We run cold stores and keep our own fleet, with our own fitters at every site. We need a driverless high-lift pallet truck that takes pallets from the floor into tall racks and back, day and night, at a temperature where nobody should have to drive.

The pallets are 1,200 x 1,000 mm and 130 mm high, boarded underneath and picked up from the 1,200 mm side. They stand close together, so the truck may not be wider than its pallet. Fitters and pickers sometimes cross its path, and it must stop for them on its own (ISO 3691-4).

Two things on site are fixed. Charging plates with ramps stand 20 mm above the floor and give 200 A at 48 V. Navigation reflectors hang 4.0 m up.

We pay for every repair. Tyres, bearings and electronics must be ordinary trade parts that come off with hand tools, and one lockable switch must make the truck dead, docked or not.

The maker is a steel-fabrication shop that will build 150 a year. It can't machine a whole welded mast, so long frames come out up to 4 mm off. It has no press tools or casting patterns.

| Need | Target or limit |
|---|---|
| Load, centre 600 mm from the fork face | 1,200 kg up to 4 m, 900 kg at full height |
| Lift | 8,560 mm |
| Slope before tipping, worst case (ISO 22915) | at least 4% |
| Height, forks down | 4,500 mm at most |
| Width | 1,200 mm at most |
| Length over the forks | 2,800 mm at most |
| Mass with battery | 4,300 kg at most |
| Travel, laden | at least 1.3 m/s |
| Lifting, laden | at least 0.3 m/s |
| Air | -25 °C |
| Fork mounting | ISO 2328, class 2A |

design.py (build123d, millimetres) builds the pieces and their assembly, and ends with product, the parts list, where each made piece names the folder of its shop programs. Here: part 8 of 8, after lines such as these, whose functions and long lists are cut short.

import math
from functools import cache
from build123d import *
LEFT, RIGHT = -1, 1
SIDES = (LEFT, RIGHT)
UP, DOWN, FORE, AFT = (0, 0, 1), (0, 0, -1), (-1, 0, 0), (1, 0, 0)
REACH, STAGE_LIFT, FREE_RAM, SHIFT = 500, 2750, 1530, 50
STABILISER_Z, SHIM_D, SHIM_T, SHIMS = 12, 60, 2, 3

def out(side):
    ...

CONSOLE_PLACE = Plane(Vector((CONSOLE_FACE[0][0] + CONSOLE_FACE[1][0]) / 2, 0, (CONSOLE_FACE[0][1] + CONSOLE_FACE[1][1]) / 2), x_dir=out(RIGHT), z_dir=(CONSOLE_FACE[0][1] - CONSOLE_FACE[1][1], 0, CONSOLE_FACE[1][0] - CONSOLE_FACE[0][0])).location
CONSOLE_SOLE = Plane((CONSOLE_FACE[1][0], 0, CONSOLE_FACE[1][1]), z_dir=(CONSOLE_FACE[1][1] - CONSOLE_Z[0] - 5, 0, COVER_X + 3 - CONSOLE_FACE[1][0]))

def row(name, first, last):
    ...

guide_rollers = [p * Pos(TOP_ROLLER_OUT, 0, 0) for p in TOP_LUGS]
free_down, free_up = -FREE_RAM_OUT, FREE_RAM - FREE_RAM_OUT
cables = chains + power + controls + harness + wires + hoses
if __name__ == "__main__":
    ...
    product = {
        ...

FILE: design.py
        "carries": [{"on": ["Fork-1", "Fork-2"], "newtons": 11800}],
        "rolls": {"along": list(FORE), "wheels": [["traction", "Drive tyre-1"], ["left load wheel", "Load tyre-1"], ["right load wheel", "Load tyre-2"]], "driven_by": "traction"},
        "cables": cables,
        # Frames are welded and painted before anything is fitted to them; the order builds each in one run
        "order": [
            {"put": ["Floor-1"]},
            {"put": ["Reach track-1", "Reach track-2"], "from": DOWN, "travel": 20},
            {"put": ["Left leg beam-1"], "from": out(LEFT), "travel": 35},
            {"put": ["Right leg beam-1"], "from": out(RIGHT), "travel": 35},
            {"put": ["Left side wall-1", "Right side wall-1"], "from": UP, "travel": 40},
            {"put": ["Frame side-1"], "from": out(LEFT), "travel": 20},
            {"put": ["Frame side-2"], "from": out(RIGHT), "travel": 20},
            {"put": ["Bulkhead-1"], "from": UP, "travel": 950},
            {"put": ["Front wall-1"], "from": FORE, "travel": 400},
            {"put": ["Harness grommet-1", "Hose grommet-1"], "from": FORE, "travel": 30},
            {"put": ["Hose grommet-2"], "from": AFT, "travel": 30},
            *({"put": [shim], "from": DOWN, "travel": 20} for shim in row("Collector shim", 1, SHIMS)),
            {"put": ["Charging block-1", "Charging contact-1", "Charging contact-2"], "from": DOWN, "travel": 45},
            {"put": ["Collector screw-1", "Collector screw-2"], "from": DOWN, "travel": 60},
            {"put": ["Draw-wire sensor-3"], "from": DOWN, "travel": 20},
            {"put": ["Sensor screw-5", "Sensor screw-6"], "from": DOWN, "travel": 35},
            {"put": ["Left ballast block-1", "Right ballast block-1"], "from": UP, "travel": 975},
            {"put": ["Ballast dowel-1", "Ballast dowel-2", *row("Ballast bolt", 1, 4)], "from": out(LEFT), "travel": 95},
            {"put": ["Ballast dowel-3", "Ballast dowel-4", *row("Ballast bolt", 5, 8)], "from": out(RIGHT), "travel": 95},
            {"group": "drive unit", "steps": [
                {"put": ["Drive plate-1"]},
                {"put": ["Steering motor-1", "Steering shaft-1"], "from": UP, "travel": 115},
                {"put": ["Steering encoder-1", "Encoder shaft-1"], "from": UP, "travel": 115},
                {"put": [*row("Steering screw", 1, 8)], "from": UP, "travel": 45},
                {"put": ["Pinion-1", "Pinion-2"], "from": DOWN, "travel": 35},
                {"put": ["End cap-1", "End cap-2"], "from": DOWN, "travel": 15},
                {"put": ["End cap bolt-1", "End cap bolt-2"], "from": DOWN, "travel": 35},
                {"group": "steering head", "steps": [
                    {"put": ["Gearbox case-1", "Gearbox input shaft-1", "Gearbox layshaft-1", "Gearbox wheel shaft-1"]},
                    {"put": ["Ring gear-1"], "from": UP, "travel": 80},
                    {"put": ["Slewing inner ring-1", "Slewing outer ring-1"], "from": UP, "travel": 55},
                    {"put": [*row("Ring gear screw", 1, 8)], "from": UP, "travel": 85}]},
                {"put": ["@steering head"], "from": DOWN, "travel": 80},
                {"put": [*row("Slewing screw", 1, 8)], "from": UP, "travel": 85},
                {"put": ["Traction stator-1", "Traction rotor-1"], "from": UP, "travel": 75},
                {"put": [*row("Motor screw", 1, 4)], "from": UP, "travel": 55},
                {"put": ["Brake-1", "Brake disc-1"], "from": UP, "travel": 35},
                {"put": [*row("Brake screw", 1, 3)], "from": UP, "travel": 100},
                {"put": ["Traction encoder-1", "Traction encoder hub-1"], "from": UP, "travel": 35},
                {"put": ["Traction encoder screw-1", "Traction encoder screw-2"], "from": UP, "travel": 55},
                {"put": ["Drive tyre-1", "Drive wheel rim-1"], "from": out(RIGHT), "travel": 150},
                {"put": [*row("Wheel bolt", 1, 5)], "from": out(RIGHT), "travel": 55}]},
            {"put": ["@drive unit"], "from": UP, "travel": 1300},
            {"put": [*row("Drive plate bolt", 1, 4)], "from": UP, "travel": 95},
            {"put": ["Battery-1"], "from": UP, "travel": 1400},
            {"put": ["Battery bolt-1", "Battery bolt-2"], "from": AFT, "travel": 55},
            {"put": ["Valve block-1"], "from": UP, "travel": 600},
            {"put": [*row("Valve block screw", 1, 4)], "from": AFT, "travel": 100},
            {"group": "tank", "steps": [
                {"put": ["Tank-1"]},
                {"put": ["Filler grommet-1"], "from": UP, "travel": 20},
                {"put": ["Outlet grommet-1"], "from": UP, "travel": 20},
                {"put": ["Return filter-1"], "from": UP, "travel": 420},
                {"put": ["Suction fitting-1"], "from": UP, "travel": 510}]},
            {"put": ["@tank"], "from": UP, "travel": 800},
            {"put": ["Tank strap-1"], "path": [[8, 8, 0], [0, 0, 600]]},
            {"put": ["Strap bolt-1"], "from": AFT, "travel": 35},
            {"put": ["Strap bolt-2"], "from": out(RIGHT), "travel": 35},
            {"group": "pump unit", "steps": [
                {"put": ["Pump bracket-1"]},
                {"put": ["Pump motor-1"], "from": UP, "travel": 20},
                {"put": [*row("Pump bolt", 1, 4)], "from": DOWN, "travel": 45},
                {"put": ["Gear pump-1"], "from": DOWN, "travel": 120},
                {"put": ["Pump screw-1", "Pump screw-2"], "from": DOWN, "travel": 55}]},
            {"put": ["@pump unit"], "from": AFT, "travel": 350},
            {"put": [*row("Pump bracket bolt", 1, 3)], "from": out(LEFT), "travel": 50},
            {"group": "power stage", "steps": [
                {"put": ["Control plate-1"]},
                {"put": ["Inverter-1", "Inverter-2", "Steering servo-1", "Main contactor-1", "Main fuse-1", "Steering fuse-1", "Control fuse-1"], "from": AFT, "travel": 95},
                {"put": [*row("Unit screw", 1, 18)], "from": AFT, "travel": 35}]},
            {"put": ["@power stage"], "from": UP, "travel": 320},
            {"put": [*row("Control plate screw", 1, 4)], "from": AFT, "travel": 90},
            {"group": "controls", "steps": [
                {"put": ["Control shelf-1"]},
                {"put": ["Small shelf grommet-1", "Small shelf grommet-2", *row("Middle shelf grommet", 1, 3)], "from": UP, "travel": 25},
                {"put": ["Guidance computer-1", "Safety controller-1", "Converter-1", "Charge contactor-1", "Charge fuse-1", "Minus bar-1", "Precharge unit-1", "Fan-1", "Fan-2"], "from": UP, "travel": 155},
                {"put": [*row("Shelf unit screw", 1, 14)], "from": UP, "travel": 30},
                {"put": [*row("Fan screw", 1, 4)], "from": UP, "travel": 45},
                {"put": [*row("Board spacer", 1, 6)], "from": UP, "travel": 30},
                {"put": ["Output board-1"], "from": UP, "travel": 145},
                {"put": [*row("Board screw", 1, 6)], "from": UP, "travel": 20},
                {"put": ["Hood bracket-1", "Hood bracket-2"], "from": UP, "travel": 155},
                {"put": [*row("Hood bracket screw", 1, 4)], "from": UP, "travel": 30}]},
            {"put": ["@controls"], "from": UP, "travel": 500},
            {"put": [*row("Shelf screw", 1, 4)], "from": UP, "travel": 40},
            {"group": "reach mast", "steps": [
                {"put": ["Reach floor-1"]},
                {"put": ["Reach cross member-1"], "from": UP, "travel": 20},
                {"put": ["Reach lug-1", "Reach lug-2"], "from": AFT, "travel": 20},
                {"put": ["Reach cheek-1"], "from": out(LEFT), "travel": 20},
                {"put": ["Reach cheek-2"], "from": out(RIGHT), "travel": 20},
                {"put": ["Sole-1", "Sole-2"], "from": UP, "travel": 20},
                {"put": ["Upright-1", "Upright-2"], "from": UP, "travel": 20},
                {"put": ["Mast seat-1", "Mast seat-2"], "from": UP, "travel": 20},
                {"put": ["Reach roller stub-1", "Reach roller-1"], "from": out(LEFT), "travel": 60},
                {"put": ["Reach roller stub-2", "Reach roller-2"], "from": out(LEFT), "travel": 60},
                {"put": ["Reach roller stub-3", "Reach roller-3"], "from": out(RIGHT), "travel": 60},
                {"put": ["Reach roller stub-4", "Reach roller-4"], "from": out(RIGHT), "travel": 60},
                {"put": ["Scanner housing-3", "Scanner optics-3", "Scanner display-3"], "from": FORE, "travel": 20},
                {"put": ["Front scanner screw-1", "Front scanner screw-2"], "from": AFT, "travel": 60},
                {"put": ["Wire end-3"], "from": AFT, "travel": 20},
                {"put": ["Reach barrel-1", "Reach rod-1"], "from": AFT, "travel": 70},
                {"put": ["Reach pin-1"], "from": out(LEFT), "travel": 80},
                {"put": ["End cap-3"], "from": out(RIGHT), "travel": 15},
                {"put": ["End cap bolt-3"], "from": out(RIGHT), "travel": 35},
                {"group": "mast", "steps": [
                    {"put": ["Low tie-1"]},
                    {"put": ["Left outer rail-1", "Right outer rail-1"], "from": FORE, "travel": 55},
                    {"put": ["Cross tie-1", "Top tie-1"], "from": AFT, "travel": 55},
                    {"put": ["Tie gusset-1", "Knee gusset-1"], "from": out(LEFT), "travel": 35},
                    {"put": ["Tie gusset-2", "Knee gusset-2"], "from": out(RIGHT), "travel": 35},
                    {"put": ["Cable stand-1"], "from": UP, "travel": 20},
                    {"put": ["Guide lug-1", "Guide lug-3"], "from": FORE, "travel": 20},
                    {"put": ["Guide lug-2", "Guide lug-4"], "from": AFT, "travel": 20},
                    {"put": [*row("Lifting eye", 1, 4)], "from": DOWN, "travel": 20},
                    {"put": ["Stay seat-1", "Stay seat-3"], "from": out(RIGHT), "travel": 100},
                    {"put": ["Stay seat-2", "Stay seat-4"], "from": out(LEFT), "travel": 100},
                    {"put": ["Anchor lug-1", "Anchor lug-2"], "from": FORE, "travel": 60},
                    {"put": ["Cylinder foot-1"], "from": out(LEFT), "travel": 20},
                    {"put": ["Cylinder foot-2"], "from": out(RIGHT), "travel": 20},
                    *({"put": [f"Guide roller stud-{k + 1}", f"Guide roller-{k + 1}"], "from": out(-SIDES[k // 2]), "travel": 60} for k in range(len(guide_rollers))),
                    {"put": ["Guide roller nut-1", "Guide roller nut-2"], "path": [[0, -15, 0], [0, 0, -130]]},
                    {"put": ["Guide roller nut-3", "Guide roller nut-4"], "path": [[0, 15, 0], [0, 0, -130]]},
                    {"put": ["Anchor nut-11", "Anchor nut-12"], "from": UP, "travel": 25},
                    {"put": ["Chain anchor-3", "Chain anchor-4"], "from": UP, "travel": 140},
                    {"put": ["Anchor nut-3", "Anchor nut-4"], "from": DOWN, "travel": 105},
                    {"put": ["Anchor lock nut-3", "Anchor lock nut-4"], "from": DOWN, "travel": 90},
                    {"put": ["Conduit-1"], "path": [[0, 0, 80], [200, 0, 0]]},
                    {"put": ["Conduit bush-1"], "from": UP, "travel": 14},
                    {"put": ["Conduit bush-2"], "from": DOWN, "travel": 14},
                    {"put": ["Conduit clip-1"], "from": AFT, "travel": 35},
                    {"put": ["Conduit clip-2"], "from": FORE, "travel": 35},
                    {"put": ["Clip screw-1", "Clip screw-2"], "from": AFT, "travel": 30},
                    {"put": ["Clip screw-3", "Clip screw-4"], "from": FORE, "travel": 30},
                    {"put": ["Junction box-1", "Manifold-1"], "from": FORE, "travel": 60},
                    {"put": ["Riser-1"], "from": UP, "travel": 30},
                    {"put": ["Pressure transducer-1"], "from": DOWN, "travel": 30},
                    {"put": [*row("Block screw", 1, 4)], "from": FORE, "travel": 70},
                    {"put": ["Draw-wire sensor-1", "Draw-wire sensor-2"], "from": AFT, "travel": 60},
                    {"put": [*row("Sensor screw", 1, 4)], "from": UP, "travel": 35},
                    {"put": ["Hose anchor-4"], "from": FORE, "travel": 40},
                    {"put": ["Hose anchor screw-7", "Hose anchor screw-8"], "from": FORE, "travel": 60},
                    {"put": ["Left main barrel-1", "Main ram-1"], "path": [[0, 0, 30], [0, -100, 0]]},
                    {"put": ["Right main barrel-1", "Main ram-2"], "path": [[0, 0, 30], [0, 100, 0]]},
                    {"put": ["Foot set screw-1", "Foot set screw-2"], "from": AFT, "travel": 30},
                    {"put": ["Barrel elbow-1"], "from": (0.9397, -0.342, 0), "travel": 30},
                    {"put": ["Barrel elbow-2"], "from": (0.9397, 0.342, 0), "travel": 30},
                    {"put": ["Cylinder clamp-1", "Cylinder clamp-2", "Barrel saddle-1"], "from": out(LEFT), "travel": 70},
                    {"put": ["Cylinder clamp-3", "Cylinder clamp-4", "Barrel saddle-2"], "from": out(RIGHT), "travel": 70},
                    {"put": [*row("Clamp bolt", 1, 2), *row("Front saddle screw", 1, 2), *row("Rear saddle screw", 1, 2)], "from": out(LEFT), "travel": 90},
                    {"put": [*row("Clamp bolt", 3, 4), *row("Front saddle screw", 3, 4), *row("Rear saddle screw", 3, 4)], "from": out(RIGHT), "travel": 90},
                    {"put": [*row("Clamp stud", 1, 4)], "from": FORE, "travel": 30},
                    {"put": ["Ball washer-1", "Ball seat-1"], "from": UP, "travel": 90},
                    {"put": ["Ball washer-2", "Ball seat-2"], "from": UP, "travel": 90},
                    {"group": "moving stages", "steps": [
                        {"put": ["Middle tie-1", "Middle tie-2"]},
                        {"put": ["Middle rail-1", "Middle rail-2"], "from": FORE, "travel": 20},
                        {"put": ["Crosshead-1"], "from": AFT, "travel": 20},
                        {"put": ["Ram head-1"], "from": out(LEFT), "travel": 20},
                        {"put": ["Ram head-2"], "from": out(RIGHT), "travel": 20},
                        {"put": ["Top band-1"], "from": AFT, "travel": 55},
                        {"put": [*row("Sheave lug", 1, 4)], "from": UP, "travel": 135},
                        {"put": ["Wire lug-1", "Wire lug-2"], "from": FORE, "travel": 20},
                        {"put": ["Wire end-1", "Wire end-2"], "from": DOWN, "travel": 35},
                        {"put": ["Roller stub-1", "Roller-1"], "from": out(LEFT), "travel": 60},
                        {"put": ["Roller stub-2", "Roller-2"], "from": out(LEFT), "travel": 60},
                        {"put": ["Roller stub-3", "Roller-3"], "from": out(RIGHT), "travel": 60},
                        {"put": ["Roller stub-4", "Roller-4"], "from": out(RIGHT), "travel": 60},
                        {"put": ["Rail stop-1"], "from": out(RIGHT), "travel": 45},
                        {"put": ["Rail stop-2"], "from": out(LEFT), "travel": 45},
                        {"put": ["Rail stop bolt-1", "Rail stop bolt-2"], "from": out(RIGHT), "travel": 50},
                        {"put": ["Rail stop bolt-3", "Rail stop bolt-4"], "from": out(LEFT), "travel": 50},
                        {"group": "inner stage", "steps": [
                            {"put": ["Foot tie-1", "Hose bar-1", "Inner tie-1", "Inner anchor tie-1"]},
                            {"put": ["Inner rail-1", "Inner rail-2"], "from": FORE, "travel": 20},
                            {"put": ["Free foot-1", "Free collar-1"], "from": FORE, "travel": 20},
                            {"put": ["Roller stub-5", "Roller-5"], "from": out(LEFT), "travel": 60},
                            {"put": ["Roller stub-6", "Roller-6"], "from": out(LEFT), "travel": 60},
                            {"put": ["Roller stub-7", "Roller-7"], "from": out(RIGHT), "travel": 60},
                            {"put": ["Roller stub-8", "Roller-8"], "from": out(RIGHT), "travel": 60},
                            {"put": ["Anchor nut-9", "Anchor nut-10", "Anchor nut-15", "Anchor nut-16"], "from": UP, "travel": 25},
                            {"put": ["Chain anchor-1", "Chain anchor-2", "Chain anchor-7", "Chain anchor-8"], "from": UP, "travel": 140},
                            {"put": ["Anchor nut-1", "Anchor nut-2", "Anchor nut-7", "Anchor nut-8"], "from": DOWN, "travel": 90},
                            {"put": ["Anchor lock nut-1", "Anchor lock nut-2", "Anchor lock nut-7", "Anchor lock nut-8"], "from": DOWN, "travel": 40},
                            {"put": ["Hose clamp-1", "Cable guide-1"], "from": UP, "travel": 45},
                            {"put": ["Hose clamp screw-1", "Hose clamp screw-3"], "from": UP, "travel": 60},
                            {"put": [*row("Tensioner spring", 1, 4)], "from": DOWN, "travel": 20},
                            {"put": ["Tensioner slider-1", "Tensioner slider-2"], "from": DOWN, "travel": 80},
                            {"put": [*row("Tensioner screw", 1, 4)], "from": DOWN, "travel": 195},
                            {"put": [*row("Hose anchor", 1, 3)], "from": AFT, "travel": 40},
                            {"put": [*row("Hose anchor screw", 1, 6)], "from": AFT, "travel": 60},
                            {"group": "fork carriage", "steps": [
                                {"put": ["Carriage bar-1", "Carriage anchor bar-1"]},
                                {"put": [*row("Tilt lug", 1, 4)], "from": AFT, "travel": 20},
                                {"put": ["Carriage cheek-1"], "from": out(LEFT), "travel": 20},
                                {"put": ["Carriage cheek-2"], "from": out(RIGHT), "travel": 20},
                                {"put": ["Roller stub-9", "Roller-9"], "from": out(LEFT), "travel": 60},
                                {"put": ["Roller stub-10", "Roller-10"], "from": out(LEFT), "travel": 60},
                                {"put": ["Roller stub-11", "Roller-11"], "from": out(RIGHT), "travel": 60},
                                {"put": ["Roller stub-12", "Roller-12"], "from": out(RIGHT), "travel": 60},
                                {"put": ["Bush-1"], "from": out(LEFT), "travel": 45},
                                {"put": ["Bush-2"], "from": out(RIGHT), "travel": 45},
                                {"put": ["Anchor nut-13", "Anchor nut-14"], "from": UP, "travel": 25},
                                {"put": ["Chain anchor-5", "Chain anchor-6"], "from": UP, "travel": 140},
                                {"put": ["Anchor nut-5", "Anchor nut-6"], "from": DOWN, "travel": 55},
                                {"put": ["Anchor lock nut-5", "Anchor lock nut-6"], "from": DOWN, "travel": 40},
                                {"put": ["Hose clamp-2"], "from": DOWN, "travel": 20},
                                {"put": ["Hose clamp screw-2"], "from": DOWN, "travel": 60},
                                {"put": ["Junction box-2", "Diverter valve-1"], "from": UP, "travel": 60},
                                {"put": [*row("Block screw", 5, 8)], "from": UP, "travel": 70},
                                {"put": ["Tilt barrel-1", "Tilt rod-1"], "from": DOWN, "travel": 90},
                                {"put": ["Tilt barrel-2", "Tilt rod-2"], "from": DOWN, "travel": 90},
                                {"put": ["Tilt pin-1"], "from": out(RIGHT), "travel": 136},
                                {"put": ["Tilt pin-2"], "from": out(LEFT), "travel": 136},
                                {"put": ["End cap-10"], "from": out(RIGHT), "travel": 10},
                                {"put": ["End cap-11"], "from": out(LEFT), "travel": 10},
                                {"put": ["End cap bolt-10"], "from": out(RIGHT), "travel": 20},
                                {"put": ["End cap bolt-11"], "from": out(LEFT), "travel": 20},
                                {"put": ["Guide shaft-1"], "from": out(RIGHT), "travel": 720},
                                {"put": ["Pivot spacer-1"], "from": out(LEFT), "travel": 80},
                                {"put": ["Pivot spacer-2"], "from": out(RIGHT), "travel": 80},
                                {"group": "side shifter", "steps": [
                                    {"put": ["Upper fork bar-1", "Lower fork bar-1"]},
                                    {"put": ["Shift cheek-1", "Shift cheek-2", "Shift lug-1"], "from": AFT, "travel": 20},
                                    {"put": ["Bush-3", "Bush-4"], "from": out(LEFT), "travel": 45},
                                    {"put": ["Bush-5", "Bush-6"], "from": out(RIGHT), "travel": 45}]},
                                {"put": ["@side shifter"], "from": FORE, "travel": 150},
                                {"put": ["Guide shaft-2", "Guide shaft-3"], "from": out(RIGHT), "travel": 720},
                                {"put": ["Shift barrel-1", "Shift rod-1"], "from": out(LEFT), "travel": 360},
                                {"put": ["Shift rod bolt-1"], "from": out(RIGHT), "travel": 60},
                                {"put": ["Shift stop-1"], "from": out(LEFT), "travel": 25},
                                {"put": ["Shift stop-2"], "from": out(RIGHT), "travel": 25},
                                {"put": ["Left tilt side-1"], "from": out(LEFT), "travel": 20},
                                {"put": ["Right tilt side-1"], "from": out(RIGHT), "travel": 20},
                                {"put": [*row("Shaft screw", 1, 3)], "from": out(LEFT), "travel": 50},
                                {"put": [*row("Shaft screw", 4, 6)], "from": out(RIGHT), "travel": 50},
                                {"put": ["Shift cylinder screw-1", "Shift cylinder screw-2"], "from": out(LEFT), "travel": 50},
                                {"put": ["Backrest bar-1"], "from": UP, "travel": 105},
                                {"put": [*row("Backrest screw", 1, 3), *row("Shift stop screw", 1, 4)], "from": out(LEFT), "travel": 55},
                                {"put": [*row("Backrest screw", 4, 6), *row("Shift stop screw", 5, 8)], "from": out(RIGHT), "travel": 55}]},
                            {"put": ["@fork carriage"], "from": UP, "travel": 3400},
                            {"put": ["Rail stop-3"], "from": out(RIGHT), "travel": 45},
                            {"put": ["Rail stop-4"], "from": out(LEFT), "travel": 45},
                            {"put": ["Rail stop bolt-5", "Rail stop bolt-6"], "from": out(RIGHT), "travel": 50},
                            {"put": ["Rail stop bolt-7", "Rail stop bolt-8"], "from": out(LEFT), "travel": 50},
                            {"put": ["Free barrel-1", "Free ram-1"], "path": [[0, 0, 1575], [-200, 0, 0]]},
                            {"put": ["Free barrel bolt-1"], "from": DOWN, "travel": 100},
                            {"group": "free head", "steps": [
                                {"put": ["Free head-1"]},
                                {"put": ["Free axle-1"], "from": out(RIGHT), "travel": 215},
                                {"put": ["Head set screw-2"], "from": AFT, "travel": 25},
                                {"put": ["Sheave spacer-5"], "from": out(LEFT), "travel": 90},
                                {"put": ["Sheave spacer-7"], "from": out(RIGHT), "travel": 90},
                                {"group": "left free sheave", "steps": [
                                    {"put": ["Free sheave-1"]},
                                    {"put": ["Sheave bearing outer ring-3", "Sheave bearing inner ring-3"], "from": out(LEFT), "travel": 45}]},
                                {"put": ["@left free sheave"], "from": out(LEFT), "travel": 100},
                                {"group": "right free sheave", "steps": [
                                    {"put": ["Free sheave-2"]},
                                    {"put": ["Sheave bearing outer ring-4", "Sheave bearing inner ring-4"], "from": out(RIGHT), "travel": 45}]},
                                {"put": ["@right free sheave"], "from": out(RIGHT), "travel": 100},
                                {"put": ["Sheave spacer-6"], "from": out(LEFT), "travel": 60},
                                {"put": ["Sheave spacer-8"], "from": out(RIGHT), "travel": 60},
                                {"put": ["Free pulley-1"], "from": out(LEFT), "travel": 45},
                                {"put": ["Free pulley-2"], "from": out(RIGHT), "travel": 45},
                                {"put": ["End cap-8"], "from": out(LEFT), "travel": 15},
                                {"put": ["End cap-9"], "from": out(RIGHT), "travel": 15},
                                {"put": ["End cap bolt-8"], "from": out(LEFT), "travel": 35},
                                {"put": ["End cap bolt-9"], "from": out(RIGHT), "travel": 35},
                                {"put": ["Free guard-1"], "from": UP, "travel": 80},
                                {"put": ["Guard screw-5", "Guard screw-6"], "from": UP, "travel": 30}]},
                            {"put": ["@free head"], "from": UP, "travel": 60},
                            {"put": ["Head set screw-1"], "from": AFT, "travel": 25}]},
                        {"put": ["@inner stage"], "from": DOWN, "travel": 3700},
                        {"group": "left stage sheave", "steps": [
                            {"put": ["Stage sheave-1"]},
                            {"put": ["Sheave bearing outer ring-1", "Sheave bearing inner ring-1"], "from": out(LEFT), "travel": 45},
                            {"put": ["Sheave spacer-2"], "from": out(LEFT), "travel": 20},
                            {"put": ["Sheave spacer-1"], "from": out(RIGHT), "travel": 20}]},
                        {"put": ["@left stage sheave"], "from": UP, "travel": 150},
                        {"group": "right stage sheave", "steps": [
                            {"put": ["Stage sheave-2"]},
                            {"put": ["Sheave bearing outer ring-2", "Sheave bearing inner ring-2"], "from": out(RIGHT), "travel": 45},
                            {"put": ["Sheave spacer-4"], "from": out(RIGHT), "travel": 20},
                            {"put": ["Sheave spacer-3"], "from": out(LEFT), "travel": 20}]},
                        {"put": ["@right stage sheave"], "from": UP, "travel": 150},
                        {"put": ["Stage pulley-1", "Stage pulley-2"], "from": UP, "travel": 150},
                        {"put": ["Stage axle-1"], "from": out(RIGHT), "travel": 156},
                        {"put": ["Stage axle-2"], "from": out(LEFT), "travel": 156},
                        {"put": ["End cap-4", "End cap-7"], "from": out(LEFT), "travel": 15},
                        {"put": ["End cap-5", "End cap-6"], "from": out(RIGHT), "travel": 15},
                        {"put": ["End cap bolt-4", "End cap bolt-7"], "from": out(LEFT), "travel": 35},
                        {"put": ["End cap bolt-5", "End cap bolt-6"], "from": out(RIGHT), "travel": 35},
                        {"put": ["Stage guard-1", "Stage guard-2"], "from": UP, "travel": 45},
                        {"put": ["Guard screw-1", "Guard screw-2"], "from": out(RIGHT), "travel": 30},
                        {"put": ["Guard screw-3", "Guard screw-4"], "from": out(LEFT), "travel": 30}]},
                    {"put": ["@moving stages"], "from": UP, "travel": 3900},
                    {"put": ["Ram washer-1", "Ram washer-2"], "from": UP, "travel": 25},
                    {"put": ["Ram bolt-1", "Ram bolt-2"], "from": UP, "travel": 60},

                    {"group": "top panel", "steps": [
                        {"put": ["Top panel-1"]},
                        {"put": [*row("Cable clip", 1, 4)], "from": FORE, "travel": 20},
                        {"put": [*row("Cable clip screw", 1, 4)], "from": AFT, "travel": 25},
                        {"put": ["Arm spine-1"], "from": AFT, "travel": 20},
                        {"put": [*row("Panel screw", 1, 3)], "from": AFT, "travel": 35},
                        {"put": [*row("Arm nut", 11, 13)], "from": FORE, "travel": 14},
                        {"put": ["Left light bracket-1"], "from": (0.7071, -0.7071, 0), "travel": 30},
                        {"put": ["Right light bracket-1"], "from": (0.7071, 0.7071, 0), "travel": 30},
                        {"put": ["Stay clamp-1", "Stay clamp-2"], "from": (-0.7071, 0.7071, 0), "travel": 30},
                        {"put": ["Stay clamp-3", "Stay clamp-4"], "from": (-0.7071, -0.7071, 0), "travel": 30},
                        {"put": [*row("Stay clamp screw", 1, 4), "Light bracket screw-1", "Light bracket screw-2"], "from": (0.7071, -0.7071, 0), "travel": 30},
                        {"put": [*row("Stay clamp screw", 5, 8), "Light bracket screw-3", "Light bracket screw-4"], "from": (0.7071, 0.7071, 0), "travel": 30},
                        {"put": ["Light bracket nut-1", "Light bracket nut-2"], "from": (-0.7071, 0.7071, 0), "travel": 20},
                        {"put": ["Light bracket nut-3", "Light bracket nut-4"], "from": (-0.7071, -0.7071, 0), "travel": 20}]},
                    {"put": ["@top panel"], "from": AFT, "travel": 140},
                    {"put": ["Spine bolt-1", "Spine bolt-2"], "from": AFT, "travel": 45},
                    {"put": ["Tie screw-1", "Tie screw-2"], "from": AFT, "travel": 30},
                    {"put": [*row("Stay", 1, 4)], "from": UP, "travel": 2450},
                    {"put": [*row("Stay nut", 5, 8)], "from": UP, "travel": 130},
                    {"put": [*row("Stay nut", 1, 4)], "from": DOWN, "travel": 40},
                    {"put": ["Spine box-1"], "from": AFT, "travel": 60},
                    {"put": ["Spine box screw-1", "Spine box screw-2"], "from": AFT, "travel": 70},
                    {"group": "laser arm", "steps": [
                        {"put": ["Arm brace-1", *row("Arm spacer", 1, 3), "Shelf bar-1", "Shelf bar-2"]},
                        {"put": ["Arm side-1"], "from": out(LEFT), "travel": 20},
                        {"put": ["Arm side-2"], "from": out(RIGHT), "travel": 20},
                        {"put": [*row("Arm screw", 1, 5)], "from": out(LEFT), "travel": 35},
                        {"put": [*row("Arm screw", 6, 10)], "from": out(RIGHT), "travel": 35},
                        {"put": ["Arm bolt-1", "Arm bolt-2"], "from": out(LEFT), "travel": 35},
                        {"put": ["Arm bolt-3", "Arm bolt-4"], "from": out(RIGHT), "travel": 35},
                        {"put": ["Arm nut-1", "Arm nut-2"], "from": out(RIGHT), "travel": 16},
                        {"put": ["Arm nut-3", "Arm nut-4"], "from": out(LEFT), "travel": 16},
                        {"put": ["Laser shelf-1"], "from": UP, "travel": 20},
                        {"put": [*row("Laser shelf screw", 1, 4)], "from": UP, "travel": 30},
                        {"put": [*row("Laser post", 1, 3)], "from": UP, "travel": 45},
                        {"put": ["Aerial box-1", "Aerial-1"], "from": DOWN, "travel": 100},
                        {"put": ["Aerial box-2", "Aerial-2"], "from": DOWN, "travel": 100},
                        {"put": [*row("Aerial screw", 1, 4)], "from": UP, "travel": 30},
                        {"group": "laser", "steps": [
                            {"put": ["Levelling plate-1"]},
                            {"put": ["Laser base-1", "Laser body-1", "Laser window-1", "Laser cap-1"], "from": UP, "travel": 20},
                            {"put": [*row("Laser screw", 1, 3)], "from": DOWN, "travel": 25}]},
                        {"put": ["@laser"], "from": UP, "travel": 30},
                        {"put": [*row("Levelling screw", 1, 3)], "from": UP, "travel": 30}]},
                    {"put": ["@laser arm"], "from": AFT, "travel": 120},
                    {"put": [*row("Arm bolt", 5, 7)], "from": out(LEFT), "travel": 35},
                    {"put": [*row("Arm bolt", 8, 10)], "from": out(RIGHT), "travel": 35},
                    {"put": [*row("Arm nut", 5, 7)], "path": [[0, 14, 0], [60, 0, 0], [0, 0, -420]]},
                    {"put": [*row("Arm nut", 8, 10)], "path": [[0, -14, 0], [60, 0, 0], [0, 0, -420]]},
                    {"put": ["Light column-1", "Green tier-1", "Yellow tier-1", "Red tier-1", "Blue tier-1"], "from": DOWN, "travel": 30},
                    {"put": ["Light column-2", "Green tier-2", "Yellow tier-2", "Red tier-2", "Blue tier-2"], "from": DOWN, "travel": 30},
                    {"put": ["Lamp nut-1", "Lamp nut-2"], "from": UP, "travel": 20}]},
                {"put": ["@mast"], "from": UP, "travel": 1100},
                {"put": ["Mast shim-1", "Mast shim-2"], "from": AFT, "travel": 250},
                {"put": ["Mast shim-3", "Mast shim-4"], "from": AFT, "travel": 250},
                {"put": [*row("Mast washer", 1, 6)], "from": out(LEFT), "travel": 45},
                {"put": [*row("Mast washer", 7, 12)], "from": out(RIGHT), "travel": 45},
                {"put": [*row("Mast bolt", 1, 6)], "from": out(LEFT), "travel": 55},
                {"put": [*row("Mast bolt", 7, 12)], "from": out(RIGHT), "travel": 55},
                {"put": [*row("Hose clip", 1, 4)], "from": AFT, "travel": 40},
                {"put": [*row("Hose clip screw", 1, 4)], "from": AFT, "travel": 45},
                {"group": "loop guard", "steps": [
                    {"put": ["Loop guard-1"]},
                    {"put": ["Stop collar-1"], "from": out(LEFT), "travel": 15},
                    {"put": ["Stop collar-2"], "from": out(RIGHT), "travel": 15},
                    {"put": ["Stop button-5"], "from": out(LEFT), "travel": 65},
                    {"put": ["Stop button-6"], "from": out(RIGHT), "travel": 65},
                    {"put": ["Stop contacts-5"], "from": out(RIGHT), "travel": 30},
                    {"put": ["Stop contacts-6"], "from": out(LEFT), "travel": 30}]},
                {"put": ["@loop guard"], "from": AFT, "travel": 150},
                {"put": ["Loop guard screw-1", "Loop guard screw-2"], "from": out(LEFT), "travel": 30},
                {"put": ["Loop guard screw-3", "Loop guard screw-4"], "from": out(RIGHT), "travel": 30}]},
            {"put": ["@reach mast"], "from": FORE, "travel": 1500},
            {"group": "rear plate", "steps": [
                {"put": ["Rear plate-1"]},
                {"put": ["Reach lug-3", "Reach lug-4", "Counterweight-1"], "from": FORE, "travel": 20},
                {"put": ["Skirt-1"], "from": FORE, "travel": 20},
                {"put": [*row("Skirt screw", 1, 3)], "from": AFT, "travel": 55}]},
            {"put": ["@rear plate"], "from": AFT, "travel": 60},
            {"put": [*row("Rear plate screw", 1, 6)], "from": AFT, "travel": 65},
            {"put": ["Reach pin-2"], "from": out(LEFT), "travel": 80},
            {"put": ["End cap-12"], "from": out(RIGHT), "travel": 15},
            {"put": ["End cap bolt-12"], "from": out(RIGHT), "travel": 35},
            {"group": "left scanner", "steps": [
                {"put": ["Scanner bracket-1"]},
                {"put": ["Scanner housing-1", "Scanner optics-1", "Scanner display-1"], "from": (0.7071, -0.7071, 0), "travel": 140},
                {"put": ["Scanner lug screw-1", "Scanner lug screw-2"], "from": (0.7071, -0.7071, 0), "travel": 20},
                {"put": ["Scanner screw-1", "Scanner screw-2"], "from": (-0.7071, 0.7071, 0), "travel": 40}]},
            {"put": ["@left scanner"], "path": [[0, 0, -10], [160, -160, 0]]},
            {"group": "right scanner", "steps": [
                {"put": ["Scanner bracket-2"]},
                {"put": ["Scanner housing-2", "Scanner optics-2", "Scanner display-2"], "from": (0.7071, 0.7071, 0), "travel": 140},
                {"put": ["Scanner lug screw-3", "Scanner lug screw-4"], "from": (0.7071, 0.7071, 0), "travel": 20},
                {"put": ["Scanner screw-3", "Scanner screw-4"], "from": (-0.7071, -0.7071, 0), "travel": 40}]},
            {"put": ["@right scanner"], "path": [[0, 0, -10], [160, 160, 0]]},
            {"put": [*row("Scanner bracket screw", 1, 4)], "from": DOWN, "travel": 40},
            {"put": ["Stabiliser stud-1", "Stabiliser stud-2"], "from": DOWN, "travel": 220},
            *({"put": [f"Stabiliser shim-{k}", f"Stabiliser shim-{k + SHIMS}"], "from": DOWN, "travel": 40} for k in range(SHIMS, 0, -1)),
            {"put": ["Stabiliser-1", "Stabiliser-2"], "from": DOWN, "travel": 240},
            {"group": "left wheel housing", "steps": [
                {"put": ["Leg lid-1", "Leg web-1"]},
                {"put": ["Left leg plate-1"], "from": out(LEFT), "travel": 20},
                {"put": ["Leg inner plate-1"], "from": out(RIGHT), "travel": 20},
                {"put": ["Bumper-1"], "from": FORE, "travel": 20},
                {"put": ["Bumper screw-1", "Bumper screw-2"], "from": FORE, "travel": 85},
                {"put": ["Stop shroud-1"], "from": UP, "travel": 50},
                {"put": ["Shroud screw-1", "Shroud screw-2"], "from": UP, "travel": 50},
                {"put": ["Stop button-1"], "from": UP, "travel": 65},
                {"put": ["Stop contacts-1"], "from": DOWN, "travel": 30},
                {"put": ["Cable clip-5", "Cable clip-6"], "from": DOWN, "travel": 30},
                {"put": ["Cable clip screw-5", "Cable clip screw-6"], "from": UP, "travel": 25},
                {"group": "left load wheel", "steps": [
                    {"put": ["Load tyre-1", "Load wheel hub-1"]},
                    {"put": ["Wheel bearing outer ring-2", "Wheel bearing inner ring-2"], "from": out(LEFT), "travel": 30},
                    {"put": ["Bearing spacer-1"], "from": out(RIGHT), "travel": 95},
                    {"put": ["Wheel bearing outer ring-1", "Wheel bearing inner ring-1"], "from": out(RIGHT), "travel": 30},
                    {"put": ["Axle spacer-2"], "from": out(LEFT), "travel": 15},
                    {"put": ["Axle spacer-1"], "from": out(RIGHT), "travel": 15}]},
                {"put": ["@left load wheel"], "from": DOWN, "travel": 260},
                {"put": ["Load axle-1"], "from": out(LEFT), "travel": 145},
                {"put": ["Hub cap-1"], "from": out(LEFT), "travel": 15},
                {"put": [*row("Hub cap screw", 1, 4), "Axle screw-1"], "from": out(LEFT), "travel": 35}]},
            {"put": ["@left wheel housing"], "from": FORE, "travel": 560},
            {"group": "right wheel housing", "steps": [
                {"put": ["Leg lid-2", "Leg web-2"]},
                {"put": ["Right leg plate-1"], "from": out(RIGHT), "travel": 20},
                {"put": ["Leg inner plate-2"], "from": out(LEFT), "travel": 20},
                {"put": ["Bumper-2"], "from": FORE, "travel": 20},
                {"put": ["Bumper screw-3", "Bumper screw-4"], "from": FORE, "travel": 85},
                {"put": ["Stop shroud-2"], "from": UP, "travel": 50},
                {"put": ["Shroud screw-3", "Shroud screw-4"], "from": UP, "travel": 50},
                {"put": ["Stop button-2"], "from": UP, "travel": 65},
                {"put": ["Stop contacts-2"], "from": DOWN, "travel": 30},
                {"put": ["Cable clip-7", "Cable clip-8"], "from": DOWN, "travel": 30},
                {"put": ["Cable clip screw-7", "Cable clip screw-8"], "from": UP, "travel": 25},
                {"group": "right load wheel", "steps": [
                    {"put": ["Load tyre-2", "Load wheel hub-2"]},
                    {"put": ["Wheel bearing outer ring-4", "Wheel bearing inner ring-4"], "from": out(RIGHT), "travel": 30},
                    {"put": ["Bearing spacer-2"], "from": out(LEFT), "travel": 95},
                    {"put": ["Wheel bearing outer ring-3", "Wheel bearing inner ring-3"], "from": out(LEFT), "travel": 30},
                    {"put": ["Axle spacer-4"], "from": out(RIGHT), "travel": 15},
                    {"put": ["Axle spacer-3"], "from": out(LEFT), "travel": 15}]},
                {"put": ["@right load wheel"], "from": DOWN, "travel": 260},
                {"put": ["Load axle-2"], "from": out(RIGHT), "travel": 145},
                {"put": ["Hub cap-2"], "from": out(RIGHT), "travel": 15},
                {"put": [*row("Hub cap screw", 5, 8), "Axle screw-2"], "from": out(RIGHT), "travel": 35}]},
            {"put": ["@right wheel housing"], "from": FORE, "travel": 560},
            {"put": ["Leg bolt-1", "Leg bolt-2"], "from": out(LEFT), "travel": 65},
            {"put": ["Leg bolt-3", "Leg bolt-4"], "from": out(RIGHT), "travel": 65},
            {"put": ["Leg screw-1", "Leg screw-2"], "from": out(LEFT), "travel": 50},
            {"put": ["Leg screw-3", "Leg screw-4"], "from": out(RIGHT), "travel": 50},
            {"put": ["Leg dowel-1"], "from": out(LEFT), "travel": 65},
            {"put": ["Leg dowel-2"], "from": out(RIGHT), "travel": 65},
            {"group": "left corner", "steps": [
                {"put": ["Left corner base-1"]},
                {"put": ["Beacon-1"], "from": (0.1799, 0.09, 0.9796), "travel": 30},
                {"put": ["Lamp nut-3"], "from": (-0.1799, -0.09, -0.9796), "travel": 22},
                {"put": ["Stop collar-3"], "from": (0.4874, -0.8701, 0.0739), "travel": 15},
                {"put": ["Stop button-3"], "from": (0.4874, -0.8701, 0.0739), "travel": 65},
                {"put": ["Stop contacts-3"], "from": (-0.4874, 0.8701, -0.0739), "travel": 24}]},
            {"put": ["@left corner"], "from": UP, "travel": 60},
            {"group": "right corner", "steps": [
                {"put": ["Right corner base-1"]},
                {"put": ["Beacon-2"], "from": (0.1799, -0.09, 0.9796), "travel": 30},
                {"put": ["Lamp nut-4"], "from": (-0.1799, 0.09, -0.9796), "travel": 22},
                {"put": ["Stop collar-4"], "from": (0.4874, 0.8701, 0.0739), "travel": 15},
                {"put": ["Stop button-4"], "from": (0.4874, 0.8701, 0.0739), "travel": 65},
                {"put": ["Stop contacts-4"], "from": (-0.4874, -0.8701, -0.0739), "travel": 24}]},
            {"put": ["@right corner"], "from": UP, "travel": 60},
            {"put": [*row("Corner washer", 1, 4)], "from": UP, "travel": 15},
            {"put": [*row("Corner screw", 1, 4)], "from": UP, "travel": 40},
            {"put": ["Left corner lens-1", "Right corner lens-1"], "from": UP, "travel": 70},
            {"put": ["Lens screw-1"], "from": (0.4874, -0.8701, 0.0739), "travel": 25},
            {"put": ["Lens screw-2"], "from": (0.4874, 0.8701, 0.0739), "travel": 25},
            {"put": ["Cover spacer-1"], "from": out(LEFT), "travel": 45},
            {"put": ["Cover spacer-2"], "from": out(RIGHT), "travel": 45},
            {"group": "isolator", "steps": [
                {"put": ["Isolator bracket-1"]},
                {"put": ["Isolator panel-1"], "from": (0, -0.9903, 0.1392), "travel": 20},
                {"put": ["Isolator panel screw-1", "Isolator panel screw-2"], "from": (0, -0.9903, 0.1392), "travel": 30},
                {"put": ["Panel nut-1", "Panel nut-2"], "from": (0, 0.9903, -0.1392), "travel": 10},
                {"put": ["Isolator legend-1"], "from": (0, -0.9903, 0.1392), "travel": 20},
                {"put": ["Isolator handle-1", "Power lamp-1"], "from": (0, -0.9903, 0.1392), "travel": 75},
                {"put": ["Isolator-1", "Contact block-6"], "from": (0, 0.9903, -0.1392), "travel": 30}]},
            {"put": ["@isolator"], "from": out(LEFT), "travel": 100},
            {"put": ["Isolator bracket screw-1", "Isolator bracket screw-2"], "from": UP, "travel": 45},
            {"group": "left cover", "steps": [
                {"put": ["Left side cover-1"]},
                {"put": ["Vent mat-1", "Vent mat-2"], "from": out(RIGHT), "travel": 20}]},
            {"put": ["@left cover"], "from": out(LEFT), "travel": 200},
            {"group": "right cover", "steps": [
                {"put": ["Right side cover-1"]},
                {"put": ["Vent mat-3", "Vent mat-4"], "from": out(LEFT), "travel": 20}]},
            {"put": ["@right cover"], "from": out(RIGHT), "travel": 200},
            {"group": "rear cover", "steps": [
                {"put": ["Rear cover-1"]},
                {"put": ["Vent mat-5", "Vent mat-6"], "from": FORE, "travel": 20},
                {"group": "console", "steps": [
                    {"put": ["Console frame-1"]},
                    {"put": ["Console shell-1"], "from": AFT, "travel": 20},
                    {"put": ["Console hinge-1", "Console hinge-2"], "from": UP, "travel": 20},
                    {"put": ["Screen-1"], "from": (0.9582, 0, 0.2862), "travel": 35},
                    {"put": ["Screen screw-1", "Screen screw-2"], "from": (0.9582, 0, 0.2862), "travel": 25},
                    {"put": ["Panel nut-3", "Panel nut-4"], "from": (-0.9582, 0, -0.2862), "travel": 10},
                    {"put": ["Reset button-1", "Start button-1", "Halt button-1", "Selector-1", "Selector-2"], "from": (0.9582, 0, 0.2862), "travel": 60},
                    {"put": [*row("Contact block", 1, 5)], "from": (-0.9582, 0, -0.2862), "travel": 30},
                    {"put": ["Console bezel-1"], "from": (0.9582, 0, 0.2862), "travel": 20},
                    {"put": [*row("Bezel screw", 1, 8)], "from": (0.9582, 0, 0.2862), "travel": 30},
                    {"put": [*row("Panel nut", 5, 12)], "path": [list(Plane(CONSOLE_PLACE).z_dir * -8), [-80, 0, 0]]},
                    {"put": ["Key switch-1"], "from": tuple(CONSOLE_SOLE.z_dir), "travel": 50},
                    {"put": ["Contact block-7"], "path": [list(CONSOLE_SOLE.z_dir * -26), [-60, 0, 0]]}]},
                {"put": ["@console"], "from": AFT, "travel": 30},
                {"put": [*row("Console screw", 1, 3)], "from": AFT, "travel": 25},
                {"put": [*row("Cover nut", 1, 3)], "from": FORE, "travel": 20}]},
            {"put": ["@rear cover"], "from": AFT, "travel": 250},
            {"group": "hood", "steps": [
                {"put": ["Hood-1"]},
                {"put": ["Hood boss-1"], "from": (0.2817, 0, 0.9595), "travel": 55},
                {"put": ["Holster-1"], "from": (0.5534, 0, 0.8329), "travel": 55},
                {"put": ["Holster screw-1", "Holster screw-2"], "from": (0.5534, 0, 0.8329), "travel": 25},
                {"put": ["Cover nut-4", "Cover nut-5"], "from": (-0.5534, 0, -0.8329), "travel": 20},
                {"put": ["Cord grommet-1"], "from": (0.2817, 0, 0.9595), "travel": 20}]},
            {"put": ["@hood"], "from": UP, "travel": 320},
            {"put": [*row("Cover screw", 1, 3)], "from": out(LEFT), "travel": 30},
            {"put": [*row("Cover screw", 4, 6)], "from": out(RIGHT), "travel": 30},
            {"put": ["Cover screw-7", "Cover screw-8"], "from": AFT, "travel": 30},
            {"put": [*row("Lip screw", 1, 6)], "from": AFT, "travel": 25},
            {"put": ["Hood screw-1", "Hood screw-2"], "from": FORE, "travel": 30},
            {"put": ["Hood screw-3", "Hood screw-4"], "from": (0.5534, 0, 0.8329), "travel": 30},
            {"group": "pendant", "steps": [
                {"put": ["Pendant-1", "Pendant keypad-1"]},
                {"put": ["Pendant magnet-1"], "from": (-0.5534, 0, -0.8329), "travel": 20}]},
            {"put": ["@pendant"], "from": (0.5534, 0, 0.8329), "travel": 60},
            {"put": ["Pallet camera-1"], "from": UP, "travel": 20},
            {"put": ["Camera screw-1", "Camera screw-2"], "from": UP, "travel": 35},
            {"group": "left fork", "steps": [
                {"put": ["Fork-1"]},
                {"put": ["Fork tip sensor-1", "Fork tip sensor-2"], "from": FORE, "travel": 40}]},
            {"put": ["@left fork"], "from": out(LEFT), "travel": 200},
            {"group": "right fork", "steps": [
                {"put": ["Fork-2"]},
                {"put": ["Fork tip sensor-3", "Fork tip sensor-4"], "from": FORE, "travel": 40}]},
            {"put": ["@right fork"], "from": out(RIGHT), "travel": 200},
            {"put": ["Fork latch-1", "Fork latch-2", "Fork lock screw-1", "Fork lock screw-2"], "from": UP, "travel": 75},
            {"put": ["Pallet-1"], "from": FORE, "travel": 1200},
            {"put": ["Load-1"], "from": UP, "travel": 30},
        ],
        "show": [
            {"move": {"steering": 35}, "seconds": 0.5},
            {"move": {"steering": 0}, "seconds": 0.4},
            {"move": {"traction": -300, "tilt": 3}, "seconds": 1},
            {"move": {"free lift": free_up}, "seconds": 1.2},
            {"move": {"main lift": 1500}, "seconds": 1.4},
            {"move": {"reach": REACH, "side shift": 40, "tilt": 0}, "seconds": 1},
            {"move": {"main lift": 1440}, "seconds": 0.5},
        ],
        "spec": {"grams": 3600000, "volts": 51.2},
    }
